**Background**

We sell toys and gadgets online. Our customers want a small ready-to-fly camera quadcopter with a cage round its rotors, for first flights in living rooms and calm gardens. They are 14 and over, and most have never flown. It reaches them by parcel. Broken rotors and snapped arms are the returns that we most want to avoid.

**Goals**

- Hover for 7 minutes on one charge. The battery comes out by hand and is charged outside the aircraft.
- Send 1080p pictures from the nose to a phone. The user can aim the camera anywhere from level to straight down.
- Hold its place indoors when the sticks are released, and show which way it faces in a dim room.
- Rest its whole weight on the cage over any one rotor without the cage touching the blades.
- Survive a 1 m drop onto a hard floor.
- Fold to 100 x 100 x 50 mm or less for a bag. The cage may be packed separately.
- Let the owner replace a blade or mend a broken cage with nothing more than a small screwdriver.

**Constraints**

- Ready to fly, with its cage: at most 250 x 220 x 65 mm and 105 g.
- It flies on our existing 2.4 GHz hand transmitter. This has four channels, and flying uses all four.
- 30,000 a year.
- It is a mid-priced toy, and cost weighs heavily in every choice.
- The maker moulds small plastic goods and assembles electronics by hand. Its mould tools open along one line only, without sliding side cores. Assembly uses hand drivers and simple fixtures.

---

**What the flight time and the fold ask for**

1. **Mass comes before battery.** I design for 92 g with the cage, so each rotor lifts 23 g in a hover. I estimate 9.9 W for the drives and 1.7 W for the electronics, or 3.14 A at 3.7 V. Seven minutes take 0.37 Ah. With 15% kept back that is 0.43 Ah, so the cell is 450 mAh. At the allowed 105 g, the drives would need 9.9 x (105/92)^1.5 = 12.1 W, and the same cell would last about 6 minutes.

2. **Two rotor levels.** The arms are 49 mm long, on pivots 46.6 mm apart along each flank. If both folded on one level and met end to end, each would get half that distance less the 7.4 mm pod radius: 16 mm, far too short for useful blades. So the rear arms fold forward first, and the front arms swing back over them. From an arm's underside to the top of its blade eye is 5.8 + 9.9 + 3.6 = 19.3 mm. The rear arms lie 20 mm lower, which leaves 0.7 mm. The step also lets rotors 88.6 mm across stand 88 mm apart from front to rear.

3. **Hinged blades.** A rigid 88.6 mm propeller laid along each folded arm would make the package about 138 mm long. Each blade therefore turns on its own shoulder screw, and spinning pulls it straight. A blade of about 0.37 g with its centre 17 mm out pulls 11 N at 12,600 rpm.

**Rotors that lift and arms that give**

4. **Direct brushless drive.** Brushed motors cost less, but their brushes wear out and come back as returns. I buy 1104 outrunners.

| Per rotor | Needed in a hover | Available |
|---|---|---|
| Thrust (estimate) | 23 g | 45 g |
| Torque | 1.5 mN m | 3 rated, 4.6 peak |

   Two ball bearings carry each 1.5 mm shaft. Full throttle takes about 8.3 A, and the cell bears 13.5 A.

5. **A sprung detent at each arm, not a lock.** A rigid lock would pass a side blow into the root. Here a spring pushes an acetal slider into a groove 0.55 mm deep. Its rate is about 8.75 N/mm and it is compressed by 0.9 mm, which gives 7.9 N. I estimate 45 to 65 mN m of hold, against 4.6 mN m from the motor. With the cage off, about 1.1 N at the pod folds the arm.

6. **The root carries the arm.** A 4.4 mm bore turns on a post below and on the spigot of an acetal disc above, with 0.1 mm of play a side. The shell lies 0.15 mm above the arm and backs it up in a hard landing. Hollow ABS arms, 7.4 mm wide, carry the wires.

**A cage that two moulds can make**

7. **Six pieces from two tools.** A one-piece cage would need a tool of about 226 x 196 mm and would be thrown away for one broken rod. I use two equal top guards, each over two rotors, and four equal under guards. Five clips at each rotor hold the top guard, with three rigid lugs opposite them. Two hooks hold each under guard to its arm.

8. **Unfilled PA6.** The cage has to bend and come back. The outer ring stands about 10 mm above the blades' highest point. I estimate that 1.3 N on one hub brings a ring down to them, against a weight of 0.092 x 9.81 = 0.9 N.

**Body, battery and eyes**

9. **The pack slides in from the tail.** A hatch would need a hinge and a loose lead. The pack runs on side rails under a roof, onto a two-blade plug. A sprung tongue latches it, and finger and thumb pinch it out.

10. **Camera set by hand.** A tilt motor would need a fifth channel. O-rings, squeezed 20% in split bearings, hold the head by friction, estimated at 20 mN m. Lugs stop it at 0° and 90°.

11. **Electronics.** The main board lies above the battery with the inertial sensor, barometer, radio and motor drivers. The video board lies in the vented belly, beside a downward camera that helps to hold position. White nose lamps and blue arm lamps show the heading.

12. **Cables.** Three motor wires and two lamp wires pass through each pivot by a way 2.6 mm wide. Rear leads, video lead and camera ribbon use a shaft ahead of the battery. The arm, video and nose lamp leads end in plugs on top of the main board, so a complete arm can be changed without soldering.

**Making 30,000 a year**

- Shells, arms, covers, camera housings and battery case: ABS, injection moulded in steel tools, with walls of about 1 mm. Undercuts are avoided by splitting pieces, such as the camera head through its trunnions.
- Discs and sliders: moulded acetal, because they rub under load.
- Blades and cage: moulded PA6. The cage parts along the middle of its rods, and its clips catch by only 0.25 mm so that their barbs strip from the tool.
- Lamp lenses: moulded clear PC.
- Blade screws: cold headed, thread rolled, hardened, plated and given a dry locking patch.
- Detent springs: coiled stainless wire.
- Boards: FR-4. Foam over the barometer: die cut.
- Bought: motors, cell, camera modules, barometer, switch, connectors, O-rings and small screws.

**Assembly**

1. Build each arm with its motor, lens, lamp board, wires and cover.
2. Fit the flow sensor and video board in the belly cover. Lay in the rear detents, lower the rear arms and screw down their discs.
3. Screw the camera bracket under the lower shell, then add the head and its cap.
4. Plug in the ribbons, pass the leads up the shaft and screw on the belly cover. Hang the front arms.
5. Fit the nose panel, lamp board and main board, and push in the six plugs.
6. Close the top shell with four screws from below. Fit the blades with their patched screws.
7. Glue the battery case shut in a clamping fixture and, once it has set, slide the pack in. Clip on the under guards, then the top guards.

For service, guards pull off by hand and each blade has one screw.

**Check against the brief**

Every test named below holds up the release, also those of the blade screws' patch, the battery case's glued joint and the drives' cut-out.

- Size with cage: met, 226 x 196 x 56 mm against 250 x 220 x 65 mm.
- Folded size: met, about 83 x 83 x 41 mm against 100 x 100 x 50 mm, with the blades laid back and the cage off.
- Mass: met by estimate, 80 + 12 = 92 g against 105 g.
- Hover for 7 minutes: 7.3 minutes by calculation; to be tested. Brisk flying at 14 W gives about 6.
- Battery: out by hand; its USB charging lead isn't in the model yet.
- Camera aim: met, 0 to 90°.
- 1080p to a phone: provided, but I expect only about 10 pictures a second, or 20 at 720p; to be tested, and you have to say if it is enough.
- Holding position, and heading in the dim: the flow sensor, barometer and lamp boards are drawn, the inertial sensor and LEDs not yet; to be tested.
- Weight on one hub: to be tested. I estimate that the cage takes 1.3 N, against 0.9 N. That has to be worked out again for damp PA6, under half as stiff as dry: if 1.3 N is for dry, under 0.65 N is left, and the rods must be thicker.
- 1 m drop: to be tested. On one hub, the cage absorbs only 0.5 x 1.3 N x 10 mm = 0.007 J of 0.9 J before a ring hits the blades, so they must be made to bear the blow: the cage alone would have to be about 140 times as stiff.
- Owner's repairs: met for the cage, whose pieces come off by hand. Met for a blade as to tools: a plain screw would need fresh thread locker besides the screwdriver, so the screw has a dry locking patch, and each spare blade comes with a new one. The patch's hold in the bell, on 1.3 mm or 4 turns of thread, has to be tested.
- Four-channel transmitter: the tilt needs no channel, so four are enough. The radio link to the existing transmitter is to be tested.
- One-way tools: drawn without side cores; whether the clips' barbs strip undamaged is to be tried.
- Assembly with hand drivers and simple fixtures: met. A welded battery case would need an ultrasonic welder, so its lid is glued to the tray's flat rim in a clamping fixture; the joint has to pass the drop test.
- 30,000 a year: not shown; the assembly hours, with 60 screws apiece, are to be worked out.
- Cost: not costed; tools, parts and labour have to be priced first.

A weak spot that I accept: the cage must come off before folding. One stays open: while it is on, the top guard ties two arms together, whose pods must part from 118 to 127 mm to swing back. The detents then hardly give in a crash, so the roots' strength has to be calculated.

One that I don't accept: a firm hand or a fast crash can push a ring into the blades. The gap between the rings is 18.5 mm and lets a finger through: the cage is a bumper, not a finger guard. So when a blade is blocked, its motor controller reports the stall and all four drives cut out, which has to be tested. The box and manual warn users to keep their hands clear until the rotors stand still. I don't close the cage to fingers: 1.5 mm bars every 12 mm across the four 106 mm circles under the rotors would alone add about 6 g, and at 95 g the hover is already down to 7 minutes. The first strike on a finger is unsolved: its injury has to be assessed, and I have to ask you whether closer bars may cost hover time.

design.py (build123d, millimetres) builds the pieces and their assembly, and ends with product, the parts list, where each made piece names the folder of its shop programs. Its other words: bodies: what moves as one, the first standing still; joins: how the copies of a body hold; joints: a tree, each at 0 in the pose drawn; after: joints that move first; holds_by: the pair that keeps a setting, or hand, or load; stops: copies that meet at the end of a range; followers: pushed along until they touch; springs: their two ends; cables: drawn only; order: each copy with the way it comes from, and how far; show: about six seconds of the product at work; comes_out: pulls right out; limbs: a latch, tab or flap that bends as part of its piece; yearly: how many are made in a year; spec: the ratings, loads, sizes and flows of such a product; drives: what moves each axis; tools: tool points with their payload; balances: it walks, flies, swims or balances. Part 1 of 3:

FILE: design.py
"""Caged folding camera quadcopter: four brushless rotors on folding arms, a tilting camera, a slide-in battery and a clip-on cage."""
import functools
import math

from build123d import *


# Axes. x is across, y runs from the nose to the tail.
TRACK, WHEELBASE = 118, 88  # between the rotor axes
DROP = 20  # the rear arms lie so much lower, and fold under the front ones
ARM_LENGTH, ARM_SWEEP = 49, 25
FOLD = 105
ARM_Z = 22  # underside of a front arm
PIVOT_X = TRACK / 2 - ARM_LENGTH * math.cos(math.radians(ARM_SWEEP))
PIVOT_Y = WHEELBASE / 2 - ARM_LENGTH * math.sin(math.radians(ARM_SWEEP))
TILT_Y, TILT_Z, TILT = -36, 11.3, 90
CORNERS = [(-1, -1), (1, -1), (-1, 1), (1, 1)]  # signs of x and y
ROTOR_POSE = [-60, 225, 47, 143]
BLADE_POSE = [(14, 2), (-10, -7), (10, -1), (-9, 3)]

# Mouldings and their screws
WALL, DRAFT, PLAY = 1, 1, 0.1  # play is a side
SCREW, SCREW_PITCH, PILOT, CLEAR, BOSS = 1.4, 0.45, 1.1, 1.5, 3  # thread-forming screws
HEAD, HEAD_HIGH = 2.6, 0.8

# Body
BELLY_Z, BAY_Z, CHIN_Z, SPLIT_Z = 2.4, 12.3, 22.4, 26  # undersides of belly, bay and nose, and the seam of the shells
FLOOR, ROOF = 1.1, 1.25
SPINE_X, TAIL_Y = 12.5, 34
# x, y, height of the crease, slope of the chamfer above it, tuck-in at the chin
SHOULDER = [(7.3, -43.6, 28.4, 0.6, 0.3), (16, -38.9, 27, 0.45, 0.9), (18.7, -29.6, 28.9, 0.75, 1), (20.5, -19.5, 30.7, 1.1, 1), (18.9, -12.2, 31, 1, 1), (11, -8.9, 31, 0.5, 0.5)]
SHOULDER_CROWN = [(-45, 29, 26.4), (-39, 30.6, 28.3), (-33, 31.8, 29.9), (-24, 32.8, 31.3), (-16, 33, 31.6), (-8, 33, 31.6)]  # y, z in the middle, z 21 out
# y, z in the middle, then (x, z) of the hood's edge, of the land's edge and of the chamfer's foot
SPINE_CROWN = [(-45, 29.2, (6.1, 29), (6.6, 28.95), (7.6, 27.4)), (-33, 32.3, (9.1, 31.9), (9.7, 31.8), (10.8, 30.1)), (-21, 33.8, (10.4, 33.2), (11.1, 33.1), (12.3, 31.3)),
               (-9, 34.3, (10.9, 33.6), (11.9, 33.4), (13.2, 32)), (8, 34.1, (10.2, 33.1), (11.5, 32.8), (13.2, 30.4)), (24, 32.6, (9, 31.2), (10.9, 30.9), (13.2, 28)),
               (36, 29.7, (7.8, 28.4), (10.4, 28.2), (13.2, 25.8))]
PANEL_LINE = [(8.6, -13.8), (9.9, -8.6), (14, -8.6)]
BUTTON_Y, BUTTON_R, BUTTON_SLOT, BUTTON_NECK, BUTTON_ROOT = 8.6, 3.8, 0.6, 3.8, 13.8
BUTTON_MARK = (2.1, 0.5, 0.15)  # the power sign sunk in the button: radius, line width, depth
SWITCH_Y, BUTTON_GAP, BUTTON_HINGE = 5.9, 0.3, 0.95  # the gap over the switch and the thickness of the neck
NOSE_WINDOW = [(6.5, 24.4), (7.8, 23.6), (13.5, 24.4), (14.9, SPLIT_Z), (13.6, 28.1), (7.3, 28.4)]  # x, z
LAMP_X, LAMP_Z, LENS_D = 11, 26.15, 2.1
LENS_LONG, LENS_FLANGE = 1.3, (2.9, 0.6)
NOSE_LENS_Y, NOSE_BOARD_Y = -39.2, -37.6
GRILLE = (10, 3, 1.25, 1.05)  # columns, rows and their pitches
BAY_TOP = [(9.5, -18.2), (SPINE_X, -9.4), (SPINE_X, TAIL_Y)]  # the bay's outline at the seam
BAY_FOOT = [(9.3, -18), (12.65, -8.2), (12.65, TAIL_Y + 0.15)]
BELLY_FOOT = [(7.3, -14), (10.6, -7), (10.6, 31)]
BAY_X, BAY_ROOF = 11.15, 23.6
# The pack runs under the roof and on two rails for its whole length. The mould forms the roof through openings in the floor, so the two lie side by side.
BRIDGES = [(-3.5, 2.5), (31.5, TAIL_Y + 3)]  # the roof's ties from wall to wall, from y to y
ROOF_RAIL, ROOF_DECK = 4.6, (8.2, 20.5)  # half the width of its middle rail; half width and front edge of its deck
LEAD_IN = (1.2, 0.5)  # long and deep, at the bay's mouth and on the pack's nose
HIP_R, ARCH = 6, 0.15  # round the rear pivots, and the room over an arm, which bears there in a hard landing
# The rear arms' stops: a cored buttress where they are open, drawn along the arm from its pivot, and a fin where they are folded
BUTTRESS, BUTTRESS_CORE, FIN_Y = [(0, 3), (8, 3), (8, 6.3), (0.8, 10.3), (-1.5, 8)], [(1.3, 6.1), (4, 5), (5.6, 5), (5.6, 6.2), (1.3, 8.6)], 6
SHELL_SCREWS = [(13.2, -31.8, CHIN_Z), (5, 28.2, BAY_ROOF)]  # x, y, z of the head
BELLY_SCREWS = [(6.1, -11), (7.5, 14)]
SIDE_VENTS = (-14.5, 2.5, 8, 1.3, 4)  # beside the video board: first y, pitch, count, width, depth
SHAFT = (4, -17, -13.4)  # the cable shaft: half width, from y to y

# Electrics
PCB = 0.8
MAIN_BOARD, MAIN_Y, MAIN_Z, MAIN_SCREWS = (21, 42), 5.5, 26.9, [(0, -0.5), (0, 23.5)]
MAIN_RIB_X, MAIN_RIBS = (2.8, 4.4), (10, 23.5)  # from x to x, and y, of the ribs under it
VIDEO_BOARD, VIDEO_Y, VIDEO_Z, VIDEO_SCREWS = (19, 21.4), 1.5, 7, [(-7.3, -7), (7.3, 10)]
LAMP_BOARD, LAMP_BOARD_Z = (7, 5), 2.3
NOSE_BOARD, CELL_BOARD = (26, 4.6), (19.4, 7.6)
BOARD_HOLE, MAIN_CORNER, VIDEO_CORNER, SMALL_CORNER = 1.6, 1, 1.5, 0.5
NOSE_BOARD_Z = CHIN_Z + FLOOR + NOSE_BOARD[1] / 2
WIRE, PHASE_WIRE, RIBBON_T, BEND = 0.5, 0.7, 0.15, 3.1  # 30 and 28 AWG in PTFE; bend radius in diameters
# Every lead ends on top of the main board, in a Molex Pico-EZmate socket (78171) that is plugged from above
WAY_PITCH, SOCKET_ENDS, SOCKET_SPAN, SOCKET_HIGH, SOCKET_WALL = 1.2, 3, (-2.5, 2), 1.55, 0.5  # the span runs from its mouth to its pads
ARM_SOCKET_X, ARM_SOCKET_Y, VIDEO_SOCKET, NOSE_SOCKET = 7.6, (-10.5, -1.55), (6.55, 7), (-7.6, 7)
AERIAL_PAD = (-9.2, 24.6)
LAMP_PADS, NOSE_PADS, CELL_PADS = (-2.3, 1.4), (7, 25.3), (8.1, 2)
VIDEO_AERIAL, CAMERA_SOCKET, FLOW_SOCKET = (-8.2, 8.4), (-1, -6.9), (-1.6, 9.9)
VIDEO_PADS = [(4.5 + 1.3 * n, -5.2) for n in range(4)]  # the holes that the video lead is soldered into
FLOW_Y, FLOW = 21, (8, 3.2, 4)  # side, height, lens
BARO_AT, BARO, FOAM = (6.6, 14.2), (2.5, 2, 0.95), (5, 3)
SWITCH, SWITCH_BODY, SWITCH_TRAVEL = (3, 2.5, 1.6), 1.2, 0.2
PLUG, PLUG_Y, PLUG_Z, PLUG_PITCH, PLUG_BLADE = (8, 2.9), -9, 18.3, 3.2, (0.5, 4, 2.6)
PLUG_REBATE = 1.2  # in its two rear corners, for the shell's lips
CELL = (19, 36, 7.2)
PACK_X, PACK_Y, PACK_Z, PACK_WALL = 11, -8.5, (13.4, 22.4), 1.1
CELL_BOARD_Y, CELL_BOARD_Z = -4.2, PACK_Z[0] + PACK_WALL + CELL_BOARD[1] / 2
LATCH_X, LATCH_ROOT, LATCH_TIP, SILL_Y = 6, 22.5, 39.5, 32.6
GRIP_RIBS, GRIP_RIB = (0.6, 2.1, 3.6), (1, 0.4)  # from the tip of the latch and of the grip over it; width and height
LATCH_GAP, LATCH_OPEN = 0.25, 4.9  # play before the sill, and the angle at which the tongue meets the lid

# Arm, from its pivot along x and from its underside along z
ARM_HALF, POD_R = 3.7, 7.4
ROOT_LOW, ROOT_TOP = 1.5, 6.6  # the root stands on the shell's floor
RIDGE, BLOCK, DECK = 8.5, 9.3, 5.8
ARM_WALL, DECK_WALL, COVER_T = 1.1, 1.2, 1.2
RAMP = (6.3, 8.2)  # where the underside steps up to the root
ARM_TOP = [(7, ROOT_TOP), (9.7, RIDGE), (26.6, RIDGE), (27.2, BLOCK), (32, BLOCK), (35.5, DECK)]
ARM_LAMP_X, DIMPLE = 38.8, (29.6, 3, 1.8, 0.15)  # the oval on the block: x, length, width, depth
ROOT_BORE, NECK_X = 4.4, 9.2  # the root turns on a post below and on the disc's spigot above; its walls are thick as far as the neck
SPIGOT_LONG, WIRE_WAY = 1.3, 2.6
POD_SCREW = (50.6, 4.3)  # one on each side of the foot
COVER_SCREWS = [(12, 0), (29.7, 0), POD_SCREW, (POD_SCREW[0], -POD_SCREW[1])]
FOOT_TOP, FOOT_TIP = (-1.8, 5.9, 4.6), (-1.1, 2.7, 3.2)  # from, to (along the arm, from the rotor axis) and width
DISC_T, DISC_EARS = 1.1, [(-6.9, -3.4), (-6.9, 3.4)]
# The greased detent, 0.55 deep, holds 45 to 65 mN m against the motor's 4.6, which tries to fold the arm; 1.1 N at the pod folds it, so that it gives in a crash.
DETENT_R, DETENT_AT, DETENT_END, DETENT_TRAVEL = 1.5, 4.65, 9.35, 0.8  # the slider's nose, its centre and the trough's end from the pivot
DETENT_FLOOR, DETENT_Z, DETENT_RAMP = ROOT_LOW - ROOT_TOP - PLAY, -2.8, 1.1  # the trough's floor and the spring's axis, from the disc; the nose's lead-in
SPRING_D, SPRING_WIRE, SPRING_COILS, SPRING_FREE = 3, 0.5, 4, 5.6  # 7.9 N as fitted, 12.7 N between the grooves

# Motor and blades
BELL_R, BELL_LOW, BELL_SEAM, BELL_TOP, BASE_R, BASE_T = 7, 2.3, 8.2, 9.9, 6.7, 1.5
MOTOR_PCD, MOTOR_SEAT, MOTOR_SHAFT, MOTOR_PITCH, BEARING = 6.6, 1.5, 1.5, 0.3, (4, 2)
STATOR_R, STATOR_Z = 5.5, (2.9, 6.9)
BEARING_Z = (0.1, 5.4)
HINGE_R, EYE_R, EYE_HIGH = 3.6, 3.1, 3.6
BLADE_SCREW_HEAD = (3.9, 0.7)
SHOULDER_D, SHOULDER_LONG, BLADE_THREAD = 2.2, 2.85, 1.65  # the tip stays 0.55 above the windings
NECK_RELIEF = 0.35  # in the bell, for the screw's plain neck
# along the span: y and z of the leading edge, y and z of the trailing edge, thickness
BLADE = [(1.2, 2.2, 2.4, -2.2, 1.6, 1.5), (4, 3.7, 2.8, -3.4, 1.5, 1.3), (8, 4.6, 3.3, -5.3, 0.65, 1.05), (14, 4.5, 3, -6.7, -0.85, 0.85),
         (23, 3.1, 2.2, -6.7, -1.3, 0.75), (33, 1.3, 1.25, -5.7, -0.8, 0.7), (41.5, -0.7, 0.55, -3.8, 0.15, 0.65)]
BLADE_CAMBER, BLADE_TIP = 0.045, 40.5
BLADE_EDGES = (0.35, 0.55)  # thickness of the trailing and of the leading edge
BLADE_SWING = (-116, 113.5)  # back and forward until it meets the other blade
STOW, STOW_SPLAY = 88, 24  # how the blades are laid for folding

# Camera, about its tilt axis
HEAD_SIZE, HEAD_FACE, HEAD_FRONT, HEAD_BACK = (15.2, 12.4, 4), (13.6, 11, 3.6), 7.5, 4.6
HEAD_REAR = (13.8, 9, 3)
TRUNNION, TRUNNION_X = 4.5, 12.8
CHEEK_IN, CHEEK_OUT, CHEEK_Y = 8.2, 11.8, (-3.8, 7.2)
O_RING, O_RING_X, O_RING_BORE = (2.5, 1.5), 10, 4.9  # squeezed 20%, for friction
HEAD_PINS, LUG_X, LUG_T, STOP_R = 5.7, (3.9, 6.6), 1.3, 7
BRACKET_SCREWS, CAP_SCREWS, CAP_DEEP, CAP_T = (6.3, 3), (10, 4.8), 3.5, 2.2
BRACKET_PINS, DOWEL = (2.5, 5), 1.2
MODULE, MODULE_Y, MODULE_LENS = (8, 2.2), -2.2, (6, 2.4)
RIBBON_TAIL = 6.6  # the 5.6 ribbon widens to this for its Hirose FH26 socket of 21 ways
RIBBON_SLOT = RIBBON_TAIL / 2 + 0.4  # half the width of the slots that it is threaded through

# Cage
RIM_R, RIM_Z, RIM_D, ARC_D = 53, 41.6, 2, 1.8
RINGS, RING_D, SPOKE_D, ROD_D = (12.5, 32.5), 1.5, 1.4, 1.6
HUB_Z, RING_Z, SPOKE_BOW = 13.6, 10.5, 0.65  # above the rim
RIM_END, RIM_TURN = 43, 21.5  # angles at which the rim ends and at which it turns inward
INNER_ROD_Y, STAY_X = 7, 24.3
CLIPS, CLIP_WIDE, CLIP_FOOT = (-54, -4.6, 4.6, 55.4, 64.6), 5.6, 4.2  # angles from the arm's line; their foot below the rim
CLIP_T, CLIP_ROOT, CLIP_BARB, CLIP_OPEN = 0.55, 1.02, 0.25, 7  # thickness, root below the rim, the deepest catch that strips from the mould, and the angle that frees the arc
# The rim lies on the arc's seats. At each rotor three rigid lugs stand behind seats and face the clips, so that the arc can't bow away from them.
LUGS, SEAT_WIDE, LUG_FOOT = (-54, 0, 60), 2.4, 2.3
SEATS = sorted({way * angle for angle in LUGS for way in (-1, 1)})  # the lugs are handed, and one under guard serves both hands
RIM_PADS = [(-57, 9), (0, 11), (56, 11)]  # the rim is thicker at the clips: middle, half angle
ARC_BELOW, ARC_HALF = 2.45, 69
ARC_Z = RIM_Z - ARC_BELOW - ARM_Z
STRUT, STRUT_SECTION = [(26, 2.5), (37, 3.7), (44, 6.2), (48.3, 9.8), (51.2, 14.4)], (1.6, 2.5)  # radius, height
CRADLE_LONG, CRADLE_HIGH, CRADLE_WALL, CRADLE_SPLIT, CRADLE_TAB = 21, 4.5, 0.9, 2.4, 7.25
HOOK_X, HOOK_WIDE, HOOK_BARB, HOOK_ROOT, HOOK_OPEN = -11, 4, 0.35, 2.5, 7
HOOK_SLOPE = 65  # of the barb's catching face, from the pull: 7 to 12 N draw the guard off
HOOK_CATCH = DECK + 0.05 + HOOK_BARB / math.tan(math.radians(HOOK_SLOPE))
GUARD_LIFT = 55  # how far a guard is drawn off before the arms fold


def lean(height, angle=DRAFT):
    return abs(height) * math.tan(math.radians(angle))


def polar(r, angle):
    return r * math.cos(math.radians(angle)), r * math.sin(math.radians(angle))


def mirrored(half):
    """A closed outline, anticlockwise, from its right half."""
    return [*half, *[(-u, v) for u, v in reversed(half)]]


def box_outline(x0, x1, y0, y1):
    return [(x0, y0), (x1, y0), (x1, y1), (x0, y1)]


def inset(points, by):
    """An anticlockwise outline moved inward, by one distance or by one for each corner."""
    moved = []
    for k, p in enumerate(points):
        a, b = (Vector(p) - Vector(points[k - 1])).normalized(), (Vector(points[(k + 1) % len(points)]) - Vector(p)).normalized()
        step = (by[k] if isinstance(by, list) else by) / (1 + a.dot(b))
        moved.append((p[0] - (a.Y + b.Y) * step, p[1] + (a.X + b.X) * step))
    return moved


def level(points, z):
    return Wire.make_polygon([(x, y, z[k] if isinstance(z, list) else z) for k, (x, y) in enumerate(points)])


def stack(*wires):
    return Solid.make_loft(list(wires), ruled=True)


def tapered(points, z0, z1, angle=DRAFT):
    """A prism with that outline at z0, which narrows toward z1."""
    return stack(level(points, z0), level(inset(points, lean(z1 - z0, angle)), z1))


def along_x(profile, x0, x1):
    return Solid.extrude(Face(Wire.make_polygon([(x0, y, z) for y, z in profile])), (x1 - x0, 0, 0))


def along_y(profile, y0, y1):
    return Solid.extrude(Face(Wire.make_polygon([(x, y0, z) for x, z in profile])), (0, y1 - y0, 0))


def brick(x0, x1, y0, y1, z0, z1):
    return Solid.make_box(abs(x1 - x0), abs(y1 - y0), abs(z1 - z0), Plane((min(x0, x1), min(y0, y1), min(z0, z1))))


def turned(profile, angle=360, start=0):
    """A profile of (radius, z), revolved about z."""
    return Solid.revolve(Face(Wire.make_polygon([(r, 0, z) for r, z in profile])), angle, Axis.Z).rotate(Axis.Z, start)


def post(x, y, root, tip, d=BOSS, angle=0.6):
    """A drafted boss or core pin, d across at its tip."""
    return Solid.make_cone(d / 2 + lean(tip - root, angle), d / 2, abs(tip - root), Plane((x, y, root), z_dir=(0, 0, tip - root)))


def bore(x, y, z0, z1, d=PILOT):
    return Solid.make_cylinder(d / 2, abs(z1 - z0), Plane((x, y, min(z0, z1))))


def countersunk(x, y, z, through):
    """The hole for a countersunk screw that goes in from below."""
    return Pos(x, y, z) * turned([(0, -0.2), (HEAD / 2, -0.2), (HEAD / 2, 0.1), (CLEAR / 2, 0.1 + (HEAD - CLEAR) / 2), (CLEAR / 2, through), (0, through)])


def pair(shape):
    return [shape, shape.mirror(Plane.YZ)]


def both_sides(shape):
    return [shape, shape.mirror(Plane.XZ)]


def pin(x, y, z, d, high, lead=0.3):
    """A locating pin with a lead-in, rooted a little below z."""
    r = d / 2
    return Pos(x, y, z) * turned([(0, -0.3), (r, -0.3), (r, high - lead), (r - lead, high), (0, high)])


def arm_place(sx, sy):
    angle = ARM_SWEEP * sy if sx > 0 else 180 - ARM_SWEEP * sy
    return Pos(sx * PIVOT_X, sy * PIVOT_Y, ARM_Z - DROP * (sy > 0)) * Rot(0, 0, angle)


def disc_place(sx, sy):
    return Pos(sx * PIVOT_X, sy * PIVOT_Y, ARM_Z - DROP * (sy > 0) + ROOT_TOP + PLAY) * Rot(0, 0, 90 - 90 * sx)


# ---------------------------------------------------------------- body

def shoulder_outline(wall=0.0):
    return inset(mirrored([s[:2] for s in SHOULDER]), wall)


def shoulder_column(k):
    return [s[k] for s in SHOULDER + SHOULDER[::-1]]


@functools.cache
def hood(wall=0.0):
    """All that lies under the curved top, or so far inside it."""
    low, spine, shoulders = SPLIT_Z - 4, [], []
    for y, z, (x1, z1), (x2, z2), (x3, z3) in SPINE_CROWN:
        side = [(x1 - 0.3 * wall, y, z1 - ROOF * wall), (x2 - 0.5 * wall, y, z2 - ROOF * wall), (x3 - 0.9 * wall, y, z3 - 0.6 * wall), (x3 - 0.9 * wall, y, low)]
        other = [(-x, y, h) for x, _, h in side[::-1]]
        spine.append(Wire([Edge.make_three_point_arc(other[-1], (0, y, z - ROOF * wall), side[0]), *Wire.make_polygon(side + other, close=False).edges()]))
    for y, z, edge in SHOULDER_CROWN:
        corners = [(21, y, edge - wall), (21, y, low - 1), (-21, y, low - 1), (-21, y, edge - wall)]
        shoulders.append(Wire([Edge.make_three_point_arc(corners[-1], (0, y, z - ROOF * wall), corners[0]), *Wire.make_polygon(corners, close=False).edges()]))
    return Solid.make_loft(spine).fuse(Solid.make_loft(shoulders))


@functools.cache
def top_skin(wall=0.0):
    """The body above the seam; with a wall, the room inside it."""
    outline, creases, top = shoulder_outline(wall), [z - 0.35 * wall for z in shoulder_column(2)], 35
    drafts = [lean(z - SPLIT_Z) for z in creases]
    chamfers = [d + (top - z) * s for d, z, s in zip(drafts, creases, shoulder_column(3))]
    facets = stack(level(outline, SPLIT_Z - wall), level(inset(outline, drafts), creases), level(inset(outline, chamfers), top))
    spine = tapered(box_outline(wall - SPINE_X, SPINE_X - wall, -22, TAIL_Y - wall), SPLIT_Z - wall, top + 1)
    return (facets.fuse(spine) & hood(wall)).solid()


def swing(sy, z0, z1, less=0.0):
    """What a right arm sweeps as it folds, in plan, drafted from z0 to z1. Its two ends are the stops."""
    half, far = ARM_HALF + 0.06 - less, 30
    folded = [Vector(x, half).rotate(Axis.Z, FOLD) for x in (far, 0)]
    outline = [(0, -half), (far, -half), polar(far * 1.3, FOLD / 2), *[(p.X, p.Y) for p in folded]]
    shape = tapered(outline, z0, z1, 0.6).rotate(Axis.Z, -ARM_SWEEP).translate((PIVOT_X, -PIVOT_Y, 0))
    return shape if sy < 0 else shape.mirror(Plane.XZ)


@functools.cache
def arm_slot(sy, top):
    """The opening for a right arm in the piece below it, open upward."""
    floor = ARM_Z - DROP * (sy > 0) + ROOT_LOW
    return swing(sy, top, floor - 2.2, less=-0.05 * (sy > 0)).cut(bore(PIVOT_X, sy * PIVOT_Y, floor - 3, floor, 2 * RAMP[0] - 0.3))


@functools.cache
def arm_arch():
    """The opening for the right front arm in the top shell."""
    (x0, z0), (x1, z1) = ARM_TOP[:2]
    roof = turned([(0, 0), (50, 0), (50, z1 + ARCH), (x1 - 0.2, z1 + ARCH), (x0 - 0.2, z0 + ARCH), (0, z0 + ARCH)], start=180)
    return (swing(-1, SPLIT_Z - 1, 33) & (Pos(PIVOT_X, -PIVOT_Y, ARM_Z) * roof)).solid()


def nose_window(less=0.0):
    return along_y(inset(mirrored(NOSE_WINDOW), less), -50, -37.4)


def pivot_seats(sy):
    """Posts that the arms' roots turn on, troughs for the detents and bosses for the pivot discs, and the pilots in these."""
    posts, pilots = [], []
    floor, mouth, gap, end = DETENT_FLOOR, ARM_HALF + 0.3, DETENT_R + PLAY, DETENT_END + FLOOR
    pivot = pin(0, 0, floor, ROOT_BORE - 2 * PLAY, 1.4).cut(bore(0, 0, floor, 0, ROOT_BORE / 2))
    side = [(-DETENT_END, gap), (-mouth, gap), (-mouth, gap + FLOOR), (-end, gap + FLOOR)]
    trough = tapered([*side, *[(x, -y) for x, y in side[::-1]]], floor - 0.3, -DISC_T, 0.6)
    for sx in (-1, 1):
        place = disc_place(sx, sy)
        posts += [place * pivot, place * trough, *[place * post(x, y, floor - 0.3, -DISC_T) for x, y in DISC_EARS]]
        pilots += [place * bore(x, y, -DISC_T - 3.6, 0) for x, y in DISC_EARS]
    return posts, pilots


def make_top_shell():
    switch_top = MAIN_Z + PCB + SWITCH[2]
    with BuildPart() as inside:
        for x, y, z in SHELL_SCREWS:
            add(pair(post(x, y, 34, z + FLOOR).cut(post(x, y, z, z + 6.8, PILOT - 0.08))))
        add(post(0, SWITCH_Y, 35, switch_top + BUTTON_GAP, 1.6))
        add(pair(tapered(box_outline(3.9, 5.1, NOSE_BOARD_Y - 0.8, NOSE_BOARD_Y + 1.6), 33, CHIN_Z + FLOOR + NOSE_BOARD[1] + PLAY)))
    with BuildPart() as line:
        with BuildSketch(Plane.XY.offset(31)):
            Polygon(*[(-x, y) for x, y in PANEL_LINE[::-1]], *PANEL_LINE, *[(x - 0.3, y + 0.4) for x, y in PANEL_LINE[::-1]], *[(0.3 - x, y + 0.4) for x, y in PANEL_LINE], align=None)
        extrude(amount=5, dir=(0, 0, 1))
        add(hood().translate((0, 0, -0.2)), mode=Mode.SUBTRACT)
        add(brick(-12.2, 12.2, -20, 0, 30, 37), mode=Mode.INTERSECT)
    with BuildPart() as mark:
        r, wide, deep = BUTTON_MARK
        with BuildSketch(Plane((0, BUTTON_Y, 33))):
            Circle(r + wide / 2)
            Circle(r - wide / 2, mode=Mode.SUBTRACT)
            Rectangle(r, 2 * r, align=(Align.CENTER, Align.MAX), mode=Mode.SUBTRACT)
            Rectangle(wide, r + wide, align=(Align.CENTER, Align.MAX))
        extrude(amount=2)
        add(hood().translate((0, 0, -deep)), mode=Mode.SUBTRACT)
    with BuildPart() as shell:
        add(top_skin())
        add(top_skin(WALL), mode=Mode.SUBTRACT)
        add([s & hood(WALL / 2) for s in inside.solids()])
        add([nose_window(), *pair(arm_arch()), line.part, mark.part], mode=Mode.SUBTRACT)
        add(brick(-BUTTON_NECK / 2 - 0.3, BUTTON_NECK / 2 + 0.3, BUTTON_Y + 2, BUTTON_ROOT + 0.5, 30, 36) & hood(BUTTON_HINGE / ROOF), mode=Mode.SUBTRACT)
        with BuildSketch(Plane.XY.offset(32.3)):  # the slot that frees the power button
            for grow, mode in ((BUTTON_SLOT, Mode.ADD), (0, Mode.SUBTRACT)):
                with Locations((0, BUTTON_Y)):
                    Circle(BUTTON_R + grow, mode=mode)
                    Rectangle(BUTTON_NECK + 2 * grow, BUTTON_ROOT - BUTTON_Y, align=(Align.CENTER, Align.MIN), mode=mode)
        extrude(amount=3, mode=Mode.SUBTRACT)
    return shell.part


def bay(wall=0.0, top=SPLIT_Z):
    return stack(level(inset(mirrored(BAY_FOOT), 1.25 * wall), BAY_Z + wall), level(inset(mirrored(BAY_TOP), 0.95 * wall), top))


def chin(wall=0.0, top=SPLIT_Z):
    outline = shoulder_outline(wall)
    return stack(level(inset(outline, [t * (1 - 0.3 * wall) for t in shoulder_column(4)]), CHIN_Z + FLOOR * wall), level(outline, top))


def bridge_span(y0, y1, z):
    """From y to y of a bridge at that height: the steel under it shuts off at 3 degrees."""
    grow = math.copysign(lean(BAY_ROOF - z, 3), BAY_ROOF - z)
    return y0 - grow, y1 + grow


def under_bridge(y0, y1):
    low = BAY_Z - 1
    return stack(level(box_outline(-BAY_X - 0.13, BAY_X + 0.13, *bridge_span(y0, y1, low)), low), level(box_outline(-BAY_X, BAY_X, y0, y1), BAY_ROOF))


def roof_plate():
    """The outline of the rail and the deck that run from tie to tie."""
    (half, y), front, back = ROOF_DECK, BRIDGES[0][1] - 1, BRIDGES[1][0] + 1
    return mirrored([(ROOF_RAIL, front), (ROOF_RAIL, y), (half, y), (half, back)])


def under_roof():
    """The steel that rises through the bay's floor, with the lead-in of the mouth's upper edge."""
    (long, deep), x = LEAD_IN, BAY_X - 0.2
    mouth = along_x([(TAIL_Y - long, BAY_ROOF - 1), (TAIL_Y + long, BAY_ROOF - 1), (TAIL_Y + long, BAY_ROOF + 2 * deep), (TAIL_Y - long, BAY_ROOF)], -x, x)
    return [*[under_bridge(*span) for span in BRIDGES], tapered(roof_plate(), BAY_ROOF, BAY_Z - 1, -3), mouth]


def rail_ramps():
    """The lead-in on the ends of the floor's rails."""
    (long, deep), floor = LEAD_IN, BAY_Z + WALL
    end = bridge_span(*BRIDGES[1], floor)[0]
    return pair(along_x([(end - 2 * long, floor + deep), (end + 0.2, floor - deep - 0.2 * deep / long), (end + 0.2, floor + deep)], ROOF_DECK[0], BAY_X + PLAY))


def plug_side():
    """The right side of the battery plug in plan, from its front corner to its face."""
    x = PLUG[0] / 2
    return [(x, PLUG_Y - PLUG[1]), (x, PLUG_Y - PLUG_REBATE), (x - PLUG_REBATE, PLUG_Y - PLUG_REBATE), (x - PLUG_REBATE, PLUG_Y)]


def hips(r, z0, z1):
    """The rounded housings of the rear pivots, as one bar across the body."""
    with BuildPart() as bar:
        with BuildSketch(Plane((0, PIVOT_Y, z0))):
            SlotCenterToCenter(2 * PIVOT_X, 2 * r)
        extrude(amount=z1 - z0, taper=DRAFT)
    return bar.part


def make_lower_shell():
    floor, roof = CHIN_Z + FLOOR, BAY_ROOF + FLOOR
    posts, pilots = pivot_seats(-1)
    skirt_z = ARM_Z - DROP + ROOT_TOP + ARCH
    with BuildPart() as shell:
        add([bay(), chin(), hips(HIP_R, BAY_Z, BAY_Z + WALL)])
        add([bay(WALL), chin(WALL)], mode=Mode.SUBTRACT)
        skirts = hips(HIP_R, BAY_Z, skirt_z).cut(hips(HIP_R - WALL, skirt_z, BAY_Z + 0.1))
        add(pair((skirts & swing(1, BAY_Z + 1, skirt_z - 1, less=0.3) & brick(PIVOT_X - 1, 30, 0, 40, 0, 20)).solid()))
        for y0, y1 in BRIDGES:
            (a, b), (c, d) = bridge_span(y0, y1, BAY_Z), bridge_span(y0, y1, roof)
            add(along_x([(a, BAY_Z), (b, BAY_Z), (d, roof), (c, roof)], -12, 12) & bay())
        add(tapered(roof_plate(), BAY_ROOF, roof, 3))
        add([*under_roof(), *rail_ramps()], mode=Mode.SUBTRACT)
        add([nose_window(), *pair(arm_slot(-1, SPLIT_Z + 1))], mode=Mode.SUBTRACT)
        add(stack(*[Wire.make_polygon([(x, y, z) for x, z in mirrored([(7.3, CHIN_Z - 0.1), (6.4, top)])]) for y, top in ((-44, 23.5), (-41.5, CHIN_Z - 0.05))]), mode=Mode.SUBTRACT)
        add(posts)
        for x, y, z in SHELL_SCREWS:  # sockets that locate the top shell
            add(pair(bore(x, y, z + 0.5, z + FLOOR + 0.8, BOSS + 2)))
            add([*pair(countersunk(x, y, z, 3)), *pair(bore(x, y, z + FLOOR, z + 3, BOSS + 0.2))], mode=Mode.SUBTRACT)
        for x, y in MAIN_SCREWS:
            add(post(x, y, roof - 0.3, MAIN_Z))
            pilots.append(bore(x, y, BAY_ROOF - 1, MAIN_Z + 1))
        for y in MAIN_RIBS:
            add(pair(tapered(box_outline(*MAIN_RIB_X, y - 0.5, y + 0.5), roof - 0.3, MAIN_Z)))
        for x, y in BELLY_SCREWS:
            add(pair(post(x, y, BAY_Z + 0.3, BELLY_Z + FLOOR)))
            pilots += pair(post(x, y, BELLY_Z + 1, BELLY_Z + 5.6, PILOT - 0.05))
        x, y = BRACKET_SCREWS[0], TILT_Y + BRACKET_SCREWS[1]
        add(pair(post(x, y, floor - 0.3, CHIN_Z + 3.2)))
        pilots += [*pair(bore(x, y, CHIN_Z - 1, CHIN_Z + 4)), *pair(bore(BRACKET_PINS[0], TILT_Y + BRACKET_PINS[1], CHIN_Z - 1, floor + 1, DOWEL + PLAY))]
        # ribs before, behind and beside the nose lamp board; a keyed channel that takes both push and pull on the battery plug; vents at the tail
        front, back, end = NOSE_BOARD_Y - PLAY, NOSE_BOARD_Y + PCB + PLAY, NOSE_BOARD[0] / 2 + PLAY
        add(pair(tapered(box_outline(4, 5, SHOULDER[0][1] + 2.35, front), floor - 0.3, floor + 2.6)))
        add(pair(tapered([(end - 2, back), (end, back), (end, front + 0.2), (end + 1, front + 0.2), (end + 1, back + 1), (end - 2, back + 1)], floor - 0.3, floor + 2.3)))
        x, y = plug_side()[0]
        add(tapered(mirrored([(x + 1.3, y - 1.3), (x + 1.3, PLUG_Y), *plug_side()[::-1]]), BAY_Z + 0.5, PLUG_Z + 1.7, 0.6))
        add(pair(brick(1, 8, TAIL_Y - 1.5, TAIL_Y + 1, roof, SPLIT_Z + 1)), mode=Mode.SUBTRACT)
        add([brick(-SHAFT[0], SHAFT[0], SHAFT[1] + 0.3, SHAFT[2], BAY_Z - 1, BAY_Z + 2), brick(-RIBBON_SLOT, RIBBON_SLOT, TILT_Y - 0.6, TILT_Y + 0.8, CHIN_Z - 1, floor + 1), *pilots], mode=Mode.SUBTRACT)
    return shell.part


def belly(wall=0.0):
    foot = inset(mirrored(BELLY_FOOT), 0.9 * wall)
    rim = inset(mirrored(BAY_FOOT), 1.1 * wall)
    return stack(level(foot, BELLY_Z + FLOOR * wall), level(inset(rim, lean(1)), BAY_Z - 1), level(rim, BAY_Z)).fuse(hips(HIP_R - wall, BAY_Z, BELLY_Z + FLOOR * wall))


def belly_slots():
    """The openings for the rear arms, cut square where the walls would run out in feather edges, and the side vents, which let the rotors' wash through."""
    floor = BELLY_Z + FLOOR
    side = tapered(box_outline(9, 16, 15, 21), BAY_Z + 1, floor + 3.5, 0.6)
    first, pitch, count, wide, deep = SIDE_VENTS
    vents = [tapered(box_outline(6.5, 14, y - wide / 2, y + wide / 2), BAY_Z - deep, BAY_Z + 1, -3) for y in (first + pitch * n for n in range(count))]
    return [half for opening in (arm_slot(1, BAY_Z + 1), side, *vents) for half in pair(opening)]


def make_belly_cover():
    floor = BELLY_Z + FLOOR
    posts, pilots = pivot_seats(1)
    along_arm = Pos(PIVOT_X, PIVOT_Y) * Rot(0, 0, ARM_SWEEP)
    with BuildPart() as cover:
        add(belly())
        add([*pair(along_arm * tapered(BUTTRESS, BAY_Z, BELLY_Z)), *pair(tapered(box_outline(10, 16, FIN_Y - 0.8, FIN_Y + 0.8), BAY_Z, BELLY_Z))])
        add([belly(WALL), *belly_slots(), *pair(along_arm * tapered(BUTTRESS_CORE, BAY_Z, floor, 0.6))], mode=Mode.SUBTRACT)
        add(posts)
        add(brick(-LATCH_X - 1, LATCH_X + 1, SILL_Y, SILL_Y + 1, BAY_Z - 1.6, BAY_Z))
        for x, y in VIDEO_SCREWS:
            add([post(x, y, floor - 0.3, VIDEO_Z), post(-x, y, floor - 0.3, VIDEO_Z, 1.6)])
            pilots.append(bore(x, y, VIDEO_Z - 3.7, VIDEO_Z + 1))
        r, rim = BOSS / 2 + PLAY, floor + 0.9
        for x, y in BELLY_SCREWS:  # sockets that locate it on the lower shell's posts
            add(pair(Pos(x, y) * turned([(r, floor - 0.3), (r + 1.1, floor - 0.3), (r + 1.1, rim), (r + 0.3, rim), (r, rim - 0.3)])))
        with BuildSketch(Plane((0, FLOW_Y, floor))):  # seat of the flow sensor
            Rectangle(FLOW[0] + 2.1, FLOW[0] + 2.1)
            Rectangle(FLOW[0] + 0.2, FLOW[0] + 0.2, mode=Mode.SUBTRACT)
        extrude(amount=1.5)
        with BuildSketch(Plane((0, VIDEO_Y, BELLY_Z))):  # vents
            with GridLocations(2.4, 8, 5, 2):
                SlotOverall(6, 1.2, rotation=90)
        extrude(amount=FLOOR, mode=Mode.SUBTRACT)
        add([bore(0, FLOW_Y, BELLY_Z, floor, FLOW[2] + 0.2), *pilots], mode=Mode.SUBTRACT)
        add(pair(bore(*SHELL_SCREWS[1][:2], BELLY_Z, floor, HEAD + 0.7)), mode=Mode.SUBTRACT)  # lets the driver reach the top shell's rear screws
        add([hole for x, y in BELLY_SCREWS for hole in pair(countersunk(x, y, BELLY_Z, FLOOR + 0.1))], mode=Mode.SUBTRACT)
    return cover.part


def behind_nose(depth):
    """All that lies so far behind the three facets of the nose."""
    return tapered(shoulder_outline(depth), CHIN_Z, 30, 0)


def make_nose_panel():
    columns, rows, across, up = GRILLE
    face = SHOULDER[0][1] + 0.5
    with BuildPart() as panel:
        add(behind_nose(0.5).cut(behind_nose(1.6)) & nose_window(PLAY))
        add(brick(-6, 6, face + 0.8, face + 1.75, CHIN_Z + FLOOR + 0.05, 28.2))  # flange behind the chin
        with BuildSketch(Plane.XZ.offset(-NOSE_LENS_Y)):
            with Locations((LAMP_X, LAMP_Z), (-LAMP_X, LAMP_Z)):
                Circle(LENS_D / 2 + 1)
        add([boss & behind_nose(1) & nose_window(PLAY) for boss in extrude(amount=3, mode=Mode.PRIVATE).solids()])
        for sx in (-1, 1):  # a stepped seat for each lens
            r, seat = LENS_D / 2, LENS_FLANGE[0] / 2 + PLAY
            add(Pos(sx * LAMP_X, NOSE_LENS_Y, LAMP_Z) * Rot(90, 0, 0) * turned([(0, -2), (seat, -2), (seat, 0), (r, 0), (r, 4), (0, 4)]), mode=Mode.SUBTRACT)
        with BuildSketch(Plane.XZ.offset(-face)):
            with Locations((0, LAMP_Z + 0.15)), GridLocations(across, up, columns, rows):
                Rectangle(0.8, 0.65)
        extrude(amount=-0.25, taper=35, mode=Mode.SUBTRACT)
    return panel.part


def make_lamp_lens():
    r, (flange, thick) = LENS_D / 2 - 0.06, LENS_FLANGE
    with BuildPart() as lens:
        with BuildSketch(Plane.XZ):
            with BuildLine():
                Polyline((0, LENS_LONG + 0.2), (0, -thick), (flange / 2, -thick), (flange / 2, 0), (r, 0), (r, LENS_LONG - 0.2))
                TangentArc((0, LENS_LONG + 0.2), (r, LENS_LONG - 0.2), tangent=(1, 0))
            make_face()
        revolve(axis=Axis.Z)
    return lens.part


# ---------------------------------------------------------------- arms

def arm_plan(wall, z0, z1, angle=DRAFT):
    with BuildPart() as prism:
        with BuildSketch(Plane.XY.offset(z0)) as plan:
            with Locations((ARM_LENGTH / 2, 0)):
                SlotCenterToCenter(ARM_LENGTH, 2 * (ARM_HALF - wall))
            with Locations((ARM_LENGTH, 0)):
                Circle(POD_R - wall)
            fillet([v for v in plan.vertices() if ARM_LENGTH - POD_R < v.X < ARM_LENGTH], 2 + wall)
        extrude(amount=z1 - z0, taper=angle)
    return prism.part


def arm_underside(up=0.0):
    return [(-8, ROOT_LOW + up), (RAMP[0] + 0.4 * up, ROOT_LOW + up), (RAMP[1] + 0.4 * up, up), (62, up)]


@functools.cache
def arm_skin(wall=0.0):
    """The outside of an arm; with a wall, its room, which is open below."""
    top = [(x + shift * wall, z - wall * (DECK_WALL / ARM_WALL if z == DECK else 1)) for (x, z), shift in zip(ARM_TOP, (0.3, 0.3, 0.6, 0.6, -0.4, -0.6))]
    bottom = [(-8, -1), (62, -1)] if wall else arm_underside()
    side = along_y([*bottom, (62, top[-1][1]), *top[::-1], (-8, top[0][1])], -10, 10)
    eaves = ROOT_TOP + 0.05 - 0.3 * wall
    section = along_x(mirrored([(10, -2), (10, eaves), (ARM_HALF - wall, eaves), (1.6 - wall, eaves + 3.4)]), -10, 64)
    return (arm_plan(wall, -0.2, 10) & side & section).solid()


@functools.cache
def make_arm():
    """The front right and the rear left arm."""
    under_deck, r = DECK - DECK_WALL, ROOT_BORE / 2
    with BuildPart() as inside:
        for x, y in COVER_SCREWS:
            add(post(x, y, BLOCK, COVER_T, BOSS).cut(post(x, y, 0, under_deck if x > ARM_LAMP_X else RIDGE - 1.3, PILOT - 0.08)))
        x, y = POD_SCREW  # its two bosses and five ribs take the foot's loads
        add(both_sides(tapered(box_outline(x - 0.7, x + 0.7, y + 1, y + 2.4), BLOCK, COVER_T, 0.6)))
        add(both_sides(tapered(box_outline(ARM_LENGTH - 3.4, ARM_LENGTH - 2.2, 4.4, POD_R), BLOCK, COVER_T, 0.6)))
        add(tapered(box_outline(ARM_LENGTH + 5, ARM_LENGTH + POD_R, -0.6, 0.6), BLOCK, COVER_T, 0.6))
        add(bore(ARM_LENGTH, 0, DECK - MOTOR_SEAT, DECK, MOTOR_PCD + HEAD + 0.2))
        neck = along_y([*arm_underside()[:3], (NECK_X, 0), (NECK_X + lean(BLOCK), BLOCK), (-8, BLOCK)], -5, 5)
        add(neck.cut(arm_plan(ARM_HALF - r - lean(ROOT_TOP), -0.2, 10)))
        for way in (-1, 1):  # ledges for the lamp board
            end = ARM_LAMP_X + way * (LAMP_BOARD[0] / 2 + PLAY)
            add(along_y([(end - way * 0.7, DECK), (end - way * 0.7, LAMP_BOARD_Z + PCB), (end, LAMP_BOARD_Z + PCB), (end, LAMP_BOARD_Z + 0.1), (end + way * ARM_WALL, LAMP_BOARD_Z + 0.1), (end + way * ARM_WALL, DECK)], -3.3, 3.3))
    with BuildPart() as arm:
        add(arm_skin())
        add(arm_skin(ARM_WALL), mode=Mode.SUBTRACT)
        add([s & arm_skin(ARM_WALL / 2) for s in inside.solids()])
        add(turned([(0, ROOT_TOP - ARM_WALL - 0.2), (r, ROOT_TOP - ARM_WALL - 0.2), (r, ROOT_TOP - 0.3), (r + 0.1, ROOT_TOP - 0.1), (r + 0.3, ROOT_TOP), (r + 0.3, RIDGE), (0, RIDGE)], start=180), mode=Mode.SUBTRACT)
        for angle in (180 + ARM_SWEEP, 180 + ARM_SWEEP - FOLD):  # detent grooves, open and folded
            add(post(*polar(DETENT_AT, angle), ROOT_TOP + 0.1, ROOT_LOW - 0.1, 2 * DETENT_R), mode=Mode.SUBTRACT)
        x, long, wide, deep = DIMPLE
        with BuildSketch(Plane((x, 0, BLOCK))):
            SlotOverall(long, wide)
        extrude(amount=-deep, mode=Mode.SUBTRACT)
        with BuildSketch(Plane((ARM_LENGTH, 0, DECK - MOTOR_SEAT))):  # motor seat
            Circle(2)
            with PolarLocations(MOTOR_PCD / 2, 3):
                Circle(CLEAR / 2)
            with Locations((-4.6, 0)):
                SlotOverall(3, 1.4, rotation=90)
        extrude(amount=MOTOR_SEAT, mode=Mode.SUBTRACT)
        add(bore(ARM_LAMP_X, 0, under_deck - 0.1, DECK + 1, LENS_D), mode=Mode.SUBTRACT)
    return arm.part


def make_mirrored_arm():
    with BuildPart() as arm:
        add(mirror(make_arm(), Plane.XZ, mode=Mode.PRIVATE))
    return arm.part


def foot_section(z, reach, wall=0.0):
    x0, x1, wide = [a + (b - a) * -z / reach for a, b in zip(FOOT_TOP, FOOT_TIP)]
    return level(inset([(x0, 0.7 - wide / 2), (x0 + 0.7, -wide / 2), (x1 - 0.7, -wide / 2), (x1, 0.7 - wide / 2), (x1, wide / 2 - 0.7), (x1 - 0.7, wide / 2), (x0 + 0.7, wide / 2), (x0, wide / 2 - 0.7)], wall), z).translate((ARM_LENGTH, 0, 0))


def arm_cover(foot):
    with BuildPart() as cover:
        add(arm_plan(ARM_WALL + PLAY, -1, 4, 0) & along_y(arm_underside() + arm_underside(COVER_T)[::-1], -10, 10))
        add([brick(-5, 1.7, -5, 5, -1, 4), *both_sides(brick(0, NECK_X + 2 * PLAY, ROOT_BORE / 2 - PLAY, 5, -1, 4))], mode=Mode.SUBTRACT)  # its tongue ends against the post
        add(stack(foot_section(0, ARM_Z), foot_section(-foot, ARM_Z)))
        add(stack(foot_section(COVER_T + 0.1, ARM_Z, WALL), foot_section(max(WALL - foot, -14), ARM_Z, WALL)), mode=Mode.SUBTRACT)
        add(both_sides(post(ARM_LAMP_X, 1.8, COVER_T - 0.2, LAMP_BOARD_Z, 1.2)))  # these hold the lamp board up, and the motor's wires pass between them
        add([bore(0, 0, 0, 4, ROOT_BORE), *[countersunk(x, y, 0, 2) for x, y in COVER_SCREWS]], mode=Mode.SUBTRACT)
    return cover.part


def make_front_arm_cover():
    return arm_cover(ARM_Z)


def make_rear_arm_cover():
    return arm_cover(ARM_Z - DROP)


def make_pivot_disc():
    """A horseshoe whose spigot goes down into the arm's root. The wires rise gently through its gap and lie on its low tail, which closes the detent's trough."""
    (x, y), r, way, mouth = DISC_EARS[1], ROOT_BORE / 2 - PLAY, WIRE_WAY / 2, ARM_HALF + 0.2
    side = [(-mouth, ARM_HALF), (x + 1, ARM_HALF + 0.6), (x - 1, ARM_HALF + 0.6), (-DETENT_END - WALL, DETENT_R + WALL)]
    with BuildPart() as disc:
        with BuildSketch():
            Circle(ARM_HALF)
            Rectangle(-x - BOSS / 2, 2 * ARM_HALF, align=(Align.MAX, Align.CENTER))
            Circle(way, mode=Mode.SUBTRACT)
            Rectangle(DETENT_END, WIRE_WAY, align=(Align.MAX, Align.CENTER), mode=Mode.SUBTRACT)
        extrude(amount=DISC_T)
        spigot = turned([(way, 0), (r, 0), (r, 0.2 - SPIGOT_LONG), (r - 0.2, -SPIGOT_LONG), (way + 0.2, -SPIGOT_LONG), (way, 0.2 - SPIGOT_LONG)], start=180)
        add(spigot.cut(brick(-3, 0, -way, way, -2, 1), brick(-3, -1.1, -3, 3, -2, 1)))
        with BuildSketch():
            Polygon(*side, *[(u, -v) for u, v in side[::-1]], align=None)
            with Locations(DISC_EARS):
                Circle(BOSS / 2)
                Circle(CLEAR / 2, mode=Mode.SUBTRACT)
        extrude(amount=-DISC_T)
    return disc.part

def make_detent_slider():
    """Origin at the centre of its nose, on the spring's axis. The spring sticks on its peg, and the two are laid in slack; the arm then cams them back by the nose's ramp."""
    long, low, top = DETENT_END - DETENT_AT - DETENT_TRAVEL, DETENT_FLOOR + 0.05 - DETENT_Z, -DISC_T - PLAY - DETENT_Z
    with BuildPart() as slider:
        with BuildSketch(Plane.XY.offset(low)):
            Circle(DETENT_R)
            Rectangle(long, 2 * DETENT_R, align=(Align.MAX, Align.CENTER))
        extrude(amount=top - low)
        add(brick(-long, 0, -DETENT_R, DETENT_R, -SPRING_D / 2 - 0.05, top), mode=Mode.SUBTRACT)
        split(bisect_by=Plane((DETENT_R - DETENT_RAMP, 0, top), z_dir=(1, 0, 1)), keep=Keep.BOTTOM)
        add(Rot(0, -90, 0) * pin(0, 0, 0, SPRING_D - 2 * SPRING_WIRE, 1))
    return slider.part


def make_detent_spring():
    with BuildPart() as spring:
        with BuildSketch():
            Circle(SPRING_D / 2)
            Circle(SPRING_D / 2 - SPRING_WIRE, mode=Mode.SUBTRACT)
        extrude(amount=DETENT_END - DETENT_AT)
    return spring.part


# ---------------------------------------------------------------- motors and blades

def make_motor_base():
    with BuildPart() as base:
        add(turned([(BEARING[0] / 2, 0), (BASE_R, 0), (BASE_R, BASE_T), (2.5, BASE_T), (2.5, BEARING_Z[1] + BEARING[1]), (BEARING[0] / 2, BEARING_Z[1] + BEARING[1]),
                    (BEARING[0] / 2, BEARING_Z[1]), (1.6, BEARING_Z[1]), (1.6, BEARING_Z[0] + BEARING[1]), (BEARING[0] / 2, BEARING_Z[0] + BEARING[1])]))
        with BuildSketch():
            with PolarLocations(MOTOR_PCD / 2, 3):
                Circle(SCREW / 2)
            with PolarLocations(4.6, 3, 180):
                SlotOverall(3, 1.4, rotation=90)
        extrude(amount=BASE_T, mode=Mode.SUBTRACT)
    return base.part


def make_motor_stator():  # nine wound teeth
    low, high = STATOR_Z
    with BuildPart() as stator:
        with BuildSketch(Plane.XY.offset(low)):
            Circle(STATOR_R)
            Circle(STATOR_R - 0.45, mode=Mode.SUBTRACT)
            with PolarLocations(STATOR_R, 9, 20):
                Rectangle(2, 0.8, mode=Mode.SUBTRACT)
            with PolarLocations(4, 9):
                Rectangle(2.5, 0.9)
            Circle(3)
            Circle(2.5, mode=Mode.SUBTRACT)
        extrude(amount=high - low)
        with BuildSketch(*[Plane((*polar(3.1, 40 * k), (low + high) / 2), x_dir=(0, 0, 1), z_dir=(*polar(1, 40 * k), 0)) for k in range(9)]):
            SlotOverall(high - low + 1.6, 2)
        extrude(amount=1.7)
    return stator.part


def make_motor_bell():
    under, r = BELL_SEAM, MOTOR_SHAFT / 2
    with BuildPart() as bell:
        add(turned([(0, -0.9), (r, -0.9), (r, -0.35), (r - 0.15, -0.35), (r - 0.15, 0), (r, 0), (r, 7.5), (1.1, 7.5), (1.1, under), (6.55, under), (6.55, BELL_LOW), (BELL_R, BELL_LOW),
                    (BELL_R, BELL_SEAM - 0.1), (BELL_R - 0.1, BELL_SEAM), (BELL_R, BELL_SEAM + 0.1), (BELL_R, BELL_TOP - 0.4), (BELL_R - 0.4, BELL_TOP), (0, BELL_TOP)]))
        add([turned([(5.7, STATOR_Z[0]), (6.6, STATOR_Z[0]), (6.6, STATOR_Z[1]), (5.7, STATOR_Z[1])], 24, 30 * k) for k in range(12)])  # magnets
        with BuildSketch(Plane.XY.offset(under)):
            with PolarLocations(HINGE_R, 2):
                Circle(SCREW / 2)
            with PolarLocations(4.4, 2, 90):
                SlotOverall(5.6, 2.6, rotation=90)
        extrude(amount=2, mode=Mode.SUBTRACT)
        add(pair(bore(HINGE_R, 0, BELL_TOP - NECK_RELIEF, BELL_TOP, CLEAR)), mode=Mode.SUBTRACT)
    return bell.part


def make_motor_bearing():  # 681X, 1.5 x 4 x 2
    (outer, wide), r = BEARING, MOTOR_SHAFT / 2 + 0.01
    with BuildPart() as bearing:
        add(turned([(r, 0), (1.1, 0), (1.1, 0.15), (1.65, 0.15), (1.65, 0), (outer / 2, 0), (outer / 2, wide), (1.65, wide), (1.65, wide - 0.15), (1.1, wide - 0.15), (1.1, wide), (r, wide)]))
    return bearing.part


def make_shaft_clip():
    with BuildPart() as clip:
        with BuildSketch():
            Circle(1.5)
            Circle(MOTOR_SHAFT / 2 - 0.15, mode=Mode.SUBTRACT)
            Rectangle(2, 1, align=(Align.MIN, Align.CENTER), mode=Mode.SUBTRACT)
        extrude(amount=0.3)
    return clip.part


def blade_line(row):
    """The camber line of a blade's section: the centre of its trailing edge, its middle and the centre of its leading edge."""
    x, y1, z1, y0, z0, _ = row
    tail, nose = (thick / 2 for thick in BLADE_EDGES)
    return Vector(x, y0 + tail, z0), Vector(x, (y0 + y1) / 2, (z0 + z1) / 2 + BLADE_CAMBER * (y1 - y0)), Vector(x, y1 - nose, z1)


def blade_section(row):
    trailing, middle, leading = blade_line(row)
    ahead = (leading - trailing).normalized() * row[5] / 2
    up, (tail, nose) = ahead.rotate(Axis.X, 90), (thick / row[5] for thick in BLADE_EDGES)
    arcs = [(trailing + up * tail, middle + up, leading + up * nose), (leading + up * nose, leading + ahead * nose, leading - up * nose),
            (leading - up * nose, middle - up, trailing - up * tail), (trailing - up * tail, trailing - ahead * tail, trailing + up * tail)]
    return Wire([Edge.make_three_point_arc(*arc) for arc in arcs])


@functools.cache
def make_anticlockwise_blade():
    seat = SHOULDER_LONG - 2 * PLAY
    with BuildPart() as blade:
        add(Solid.make_loft([blade_section(row) for row in BLADE]))
        split(bisect_by=Plane((BLADE_TIP, -2, 0), z_dir=(1, -0.45, 0)), keep=Keep.BOTTOM)
        split(bisect_by=Plane.YZ.offset(BLADE_TIP + 0.2), keep=Keep.BOTTOM)  # a blunt corner, 3 clear of the tail
        add(turned([(0, 0), (EYE_R - 0.7, 0), (EYE_R, 1), (EYE_R, EYE_HIGH - 0.2), (EYE_R - 0.2, EYE_HIGH), (0, EYE_HIGH)], start=180))
        add([bore(0, 0, 0, seat, SHOULDER_D + 2 * PLAY), bore(0, 0, seat, EYE_HIGH + 1, BLADE_SCREW_HEAD[0] + 2 * PLAY)], mode=Mode.SUBTRACT)
    return blade.part


def make_clockwise_blade():
    with BuildPart() as blade:
        add(mirror(make_anticlockwise_blade(), Plane.XZ, mode=Mode.PRIVATE))
    return blade.part


def cross_outline(across, wide):
    a, b = across / 2, wide / 2
    return mirrored([(b, -a), (b, -b), (a, -b), (a, b), (b, b), (b, a)])


BLADE_SCREW_PROFILE = [(0, -BLADE_THREAD), (SCREW / 2, -BLADE_THREAD), (SCREW / 2, 0), (SHOULDER_D / 2, 0), (SHOULDER_D / 2, SHOULDER_LONG), (BLADE_SCREW_HEAD[0] / 2, SHOULDER_LONG),
                       (BLADE_SCREW_HEAD[0] / 2, SHOULDER_LONG + BLADE_SCREW_HEAD[1] - 0.15), (BLADE_SCREW_HEAD[0] / 2 - 0.2, SHOULDER_LONG + BLADE_SCREW_HEAD[1]), (0, SHOULDER_LONG + BLADE_SCREW_HEAD[1])]
RECESS = (1.7, 0.45, 0.9)  # size 00 cross: across, wide, deep


def make_blade_screw():
    top = BLADE_SCREW_PROFILE[-1][1]
    with BuildPart() as screw:
        add(turned(BLADE_SCREW_PROFILE))
        add(tapered(cross_outline(*RECESS[:2]), top, top - RECESS[2], 0), mode=Mode.SUBTRACT)
    return screw.part


def small_screw(length, sunk=False):
    """Origin under a pan head, or on top of a countersunk one; the shank points to -z."""
    r, big = SCREW / 2, HEAD / 2 - 0.05
    head = [(r, -0.15 - big + r), (big, -0.15), (big, 0), (0, 0)] if sunk else [(r, 0), (big, 0), (big, HEAD_HIGH - 0.3), (big - 0.4, HEAD_HIGH), (0, HEAD_HIGH)]
    with BuildPart() as screw:
        add(turned([(0, -length), (r - 0.2, -length), (r, 0.3 - length), *head]))
        add(tapered(cross_outline(1.3, 0.35), head[-1][1], head[-1][1] - 0.5, 0), mode=Mode.SUBTRACT)
    return screw.part


# ---------------------------------------------------------------- camera

def head_section(y, size, wall=0.0):
    wide, high, corner = size
    outline = Wire.make_rect(wide - 2 * wall, high - 2 * wall)
    return Plane.XZ.offset(-y) * outline.fillet_2d(corner - wall, outline.vertices())


def trunnion_half(way):
    """Half of the right trunnion, with its O-ring groove; the half ahead of the axis for way = -1."""
    r, root, groove = TRUNNION / 2, O_RING[0] / 2, 1
    profile = [(0, 6.9), (r + 0.7, 6.9), (r + 0.7, CHEEK_IN - 0.25), (r, CHEEK_IN - 0.25), (r, O_RING_X - groove), (root, O_RING_X - groove), (root, O_RING_X + groove), (r, O_RING_X + groove),
               (r, TRUNNION_X - 0.4), (r - 0.4, TRUNNION_X), (0, TRUNNION_X)]
    return turned(profile, 180, 0 if way > 0 else 180).rotate(Axis.Y, 90)


def about_y(profile):
    """A profile of (radius, y), revolved about y."""
    return turned(profile).rotate(Axis.X, -90)


def make_camera_front():
    full, seat = tuple(v - 0.2 for v in HEAD_SIZE), MODULE_Y - MODULE_LENS[1]
    with BuildPart() as front:
        add(stack(head_section(0, HEAD_SIZE), head_section(2.5 - HEAD_FRONT, full), head_section(-HEAD_FRONT, HEAD_FACE)))
        add(pair(trunnion_half(-1)))
        add(stack(head_section(0, HEAD_SIZE, WALL), head_section(2 - HEAD_FRONT, full, WALL + 0.1)), mode=Mode.SUBTRACT)
        add(stack(head_section(-HEAD_FRONT, HEAD_FACE, 0.8), head_section(0.8 - HEAD_FRONT, HEAD_FACE, 1.1)), mode=Mode.SUBTRACT)
        add(about_y([(0, 0.2 - HEAD_FRONT), (4, 0.2 - HEAD_FRONT), (4.3, 1 - HEAD_FRONT), (4, seat + 1.2), (0, seat + 1.2)]))  # lens ring, and the module's seat behind it
        add(pair(Pos(HEAD_PINS, 0, 0) * about_y([(0, 1.8 - HEAD_FRONT), (1.64, 1.8 - HEAD_FRONT), (1.56, 0), (0, 0)])))
        flat, wall = MODULE[0] / 2 + 0.03, HEAD_SIZE[1] / 2 - WALL + 0.3  # four ribs hold the module square
        rib = [(1.5 - HEAD_FRONT, flat - 1), (MODULE_Y - 0.2, flat - 0.95), (MODULE_Y - 0.2, flat), (-0.7, flat), (-0.3, flat + 0.4), (-0.3, wall), (1.5 - HEAD_FRONT, wall)]
        add([one for half in pair(along_x(rib, 2.2, 3.3)) for one in (half, half.mirror(Plane.XY))])
        barrel = MODULE_LENS[0] / 2 + 0.05
        add(about_y([(0, -HEAD_FRONT), (3.15, -HEAD_FRONT), (3.05, 0.6 - HEAD_FRONT), (1.4, 1.8 - HEAD_FRONT), (1.4, seat), (barrel, seat), (barrel, seat + 0.9), (barrel + 0.3, seat + 1.2), (barrel + 0.3, 0), (0, 0)]), mode=Mode.SUBTRACT)
        add(pair(Pos(HEAD_PINS, 0, 0) * about_y([(0, -2.2), (0.64, -2.2), (0.64, 0), (0, 0)])), mode=Mode.SUBTRACT)
    return front.part


def make_camera_back():
    with BuildPart() as half:
        add(stack(head_section(0, HEAD_SIZE), head_section(2, tuple(v - 0.1 for v in HEAD_SIZE)), head_section(HEAD_BACK, HEAD_REAR)))
        add(pair(trunnion_half(1)))
        add(pair(along_y(box_outline(*LUG_X, 0, LUG_T), HEAD_BACK - 0.5, STOP_R + 0.6)))  # the tilt stops
        add(stack(head_section(0, HEAD_SIZE, WALL), head_section(1.7, tuple(v - 0.1 for v in HEAD_SIZE), WALL), head_section(HEAD_BACK - WALL, HEAD_REAR, 0.6)), mode=Mode.SUBTRACT)
        add(pair(Pos(HEAD_PINS, 0, 0) * about_y([(0, -1.8), (0.45, -1.8), (0.58, -1.5), (0.58, 0), (1.2, 0), (1.25, HEAD_BACK - 0.8), (0, HEAD_BACK - 0.8)])))
        add(Pos(0, 0, -1.5) * about_y([(0, MODULE_Y + MODULE[1] + 0.2), (0.8, MODULE_Y + MODULE[1] + 0.2), (0.87, HEAD_BACK - 0.5), (0, HEAD_BACK - 0.5)]))  # stands behind the module
        add(brick(-RIBBON_SLOT, RIBBON_SLOT, 2, HEAD_BACK + 1, 1.6, 2.8), mode=Mode.SUBTRACT)
    return half.part
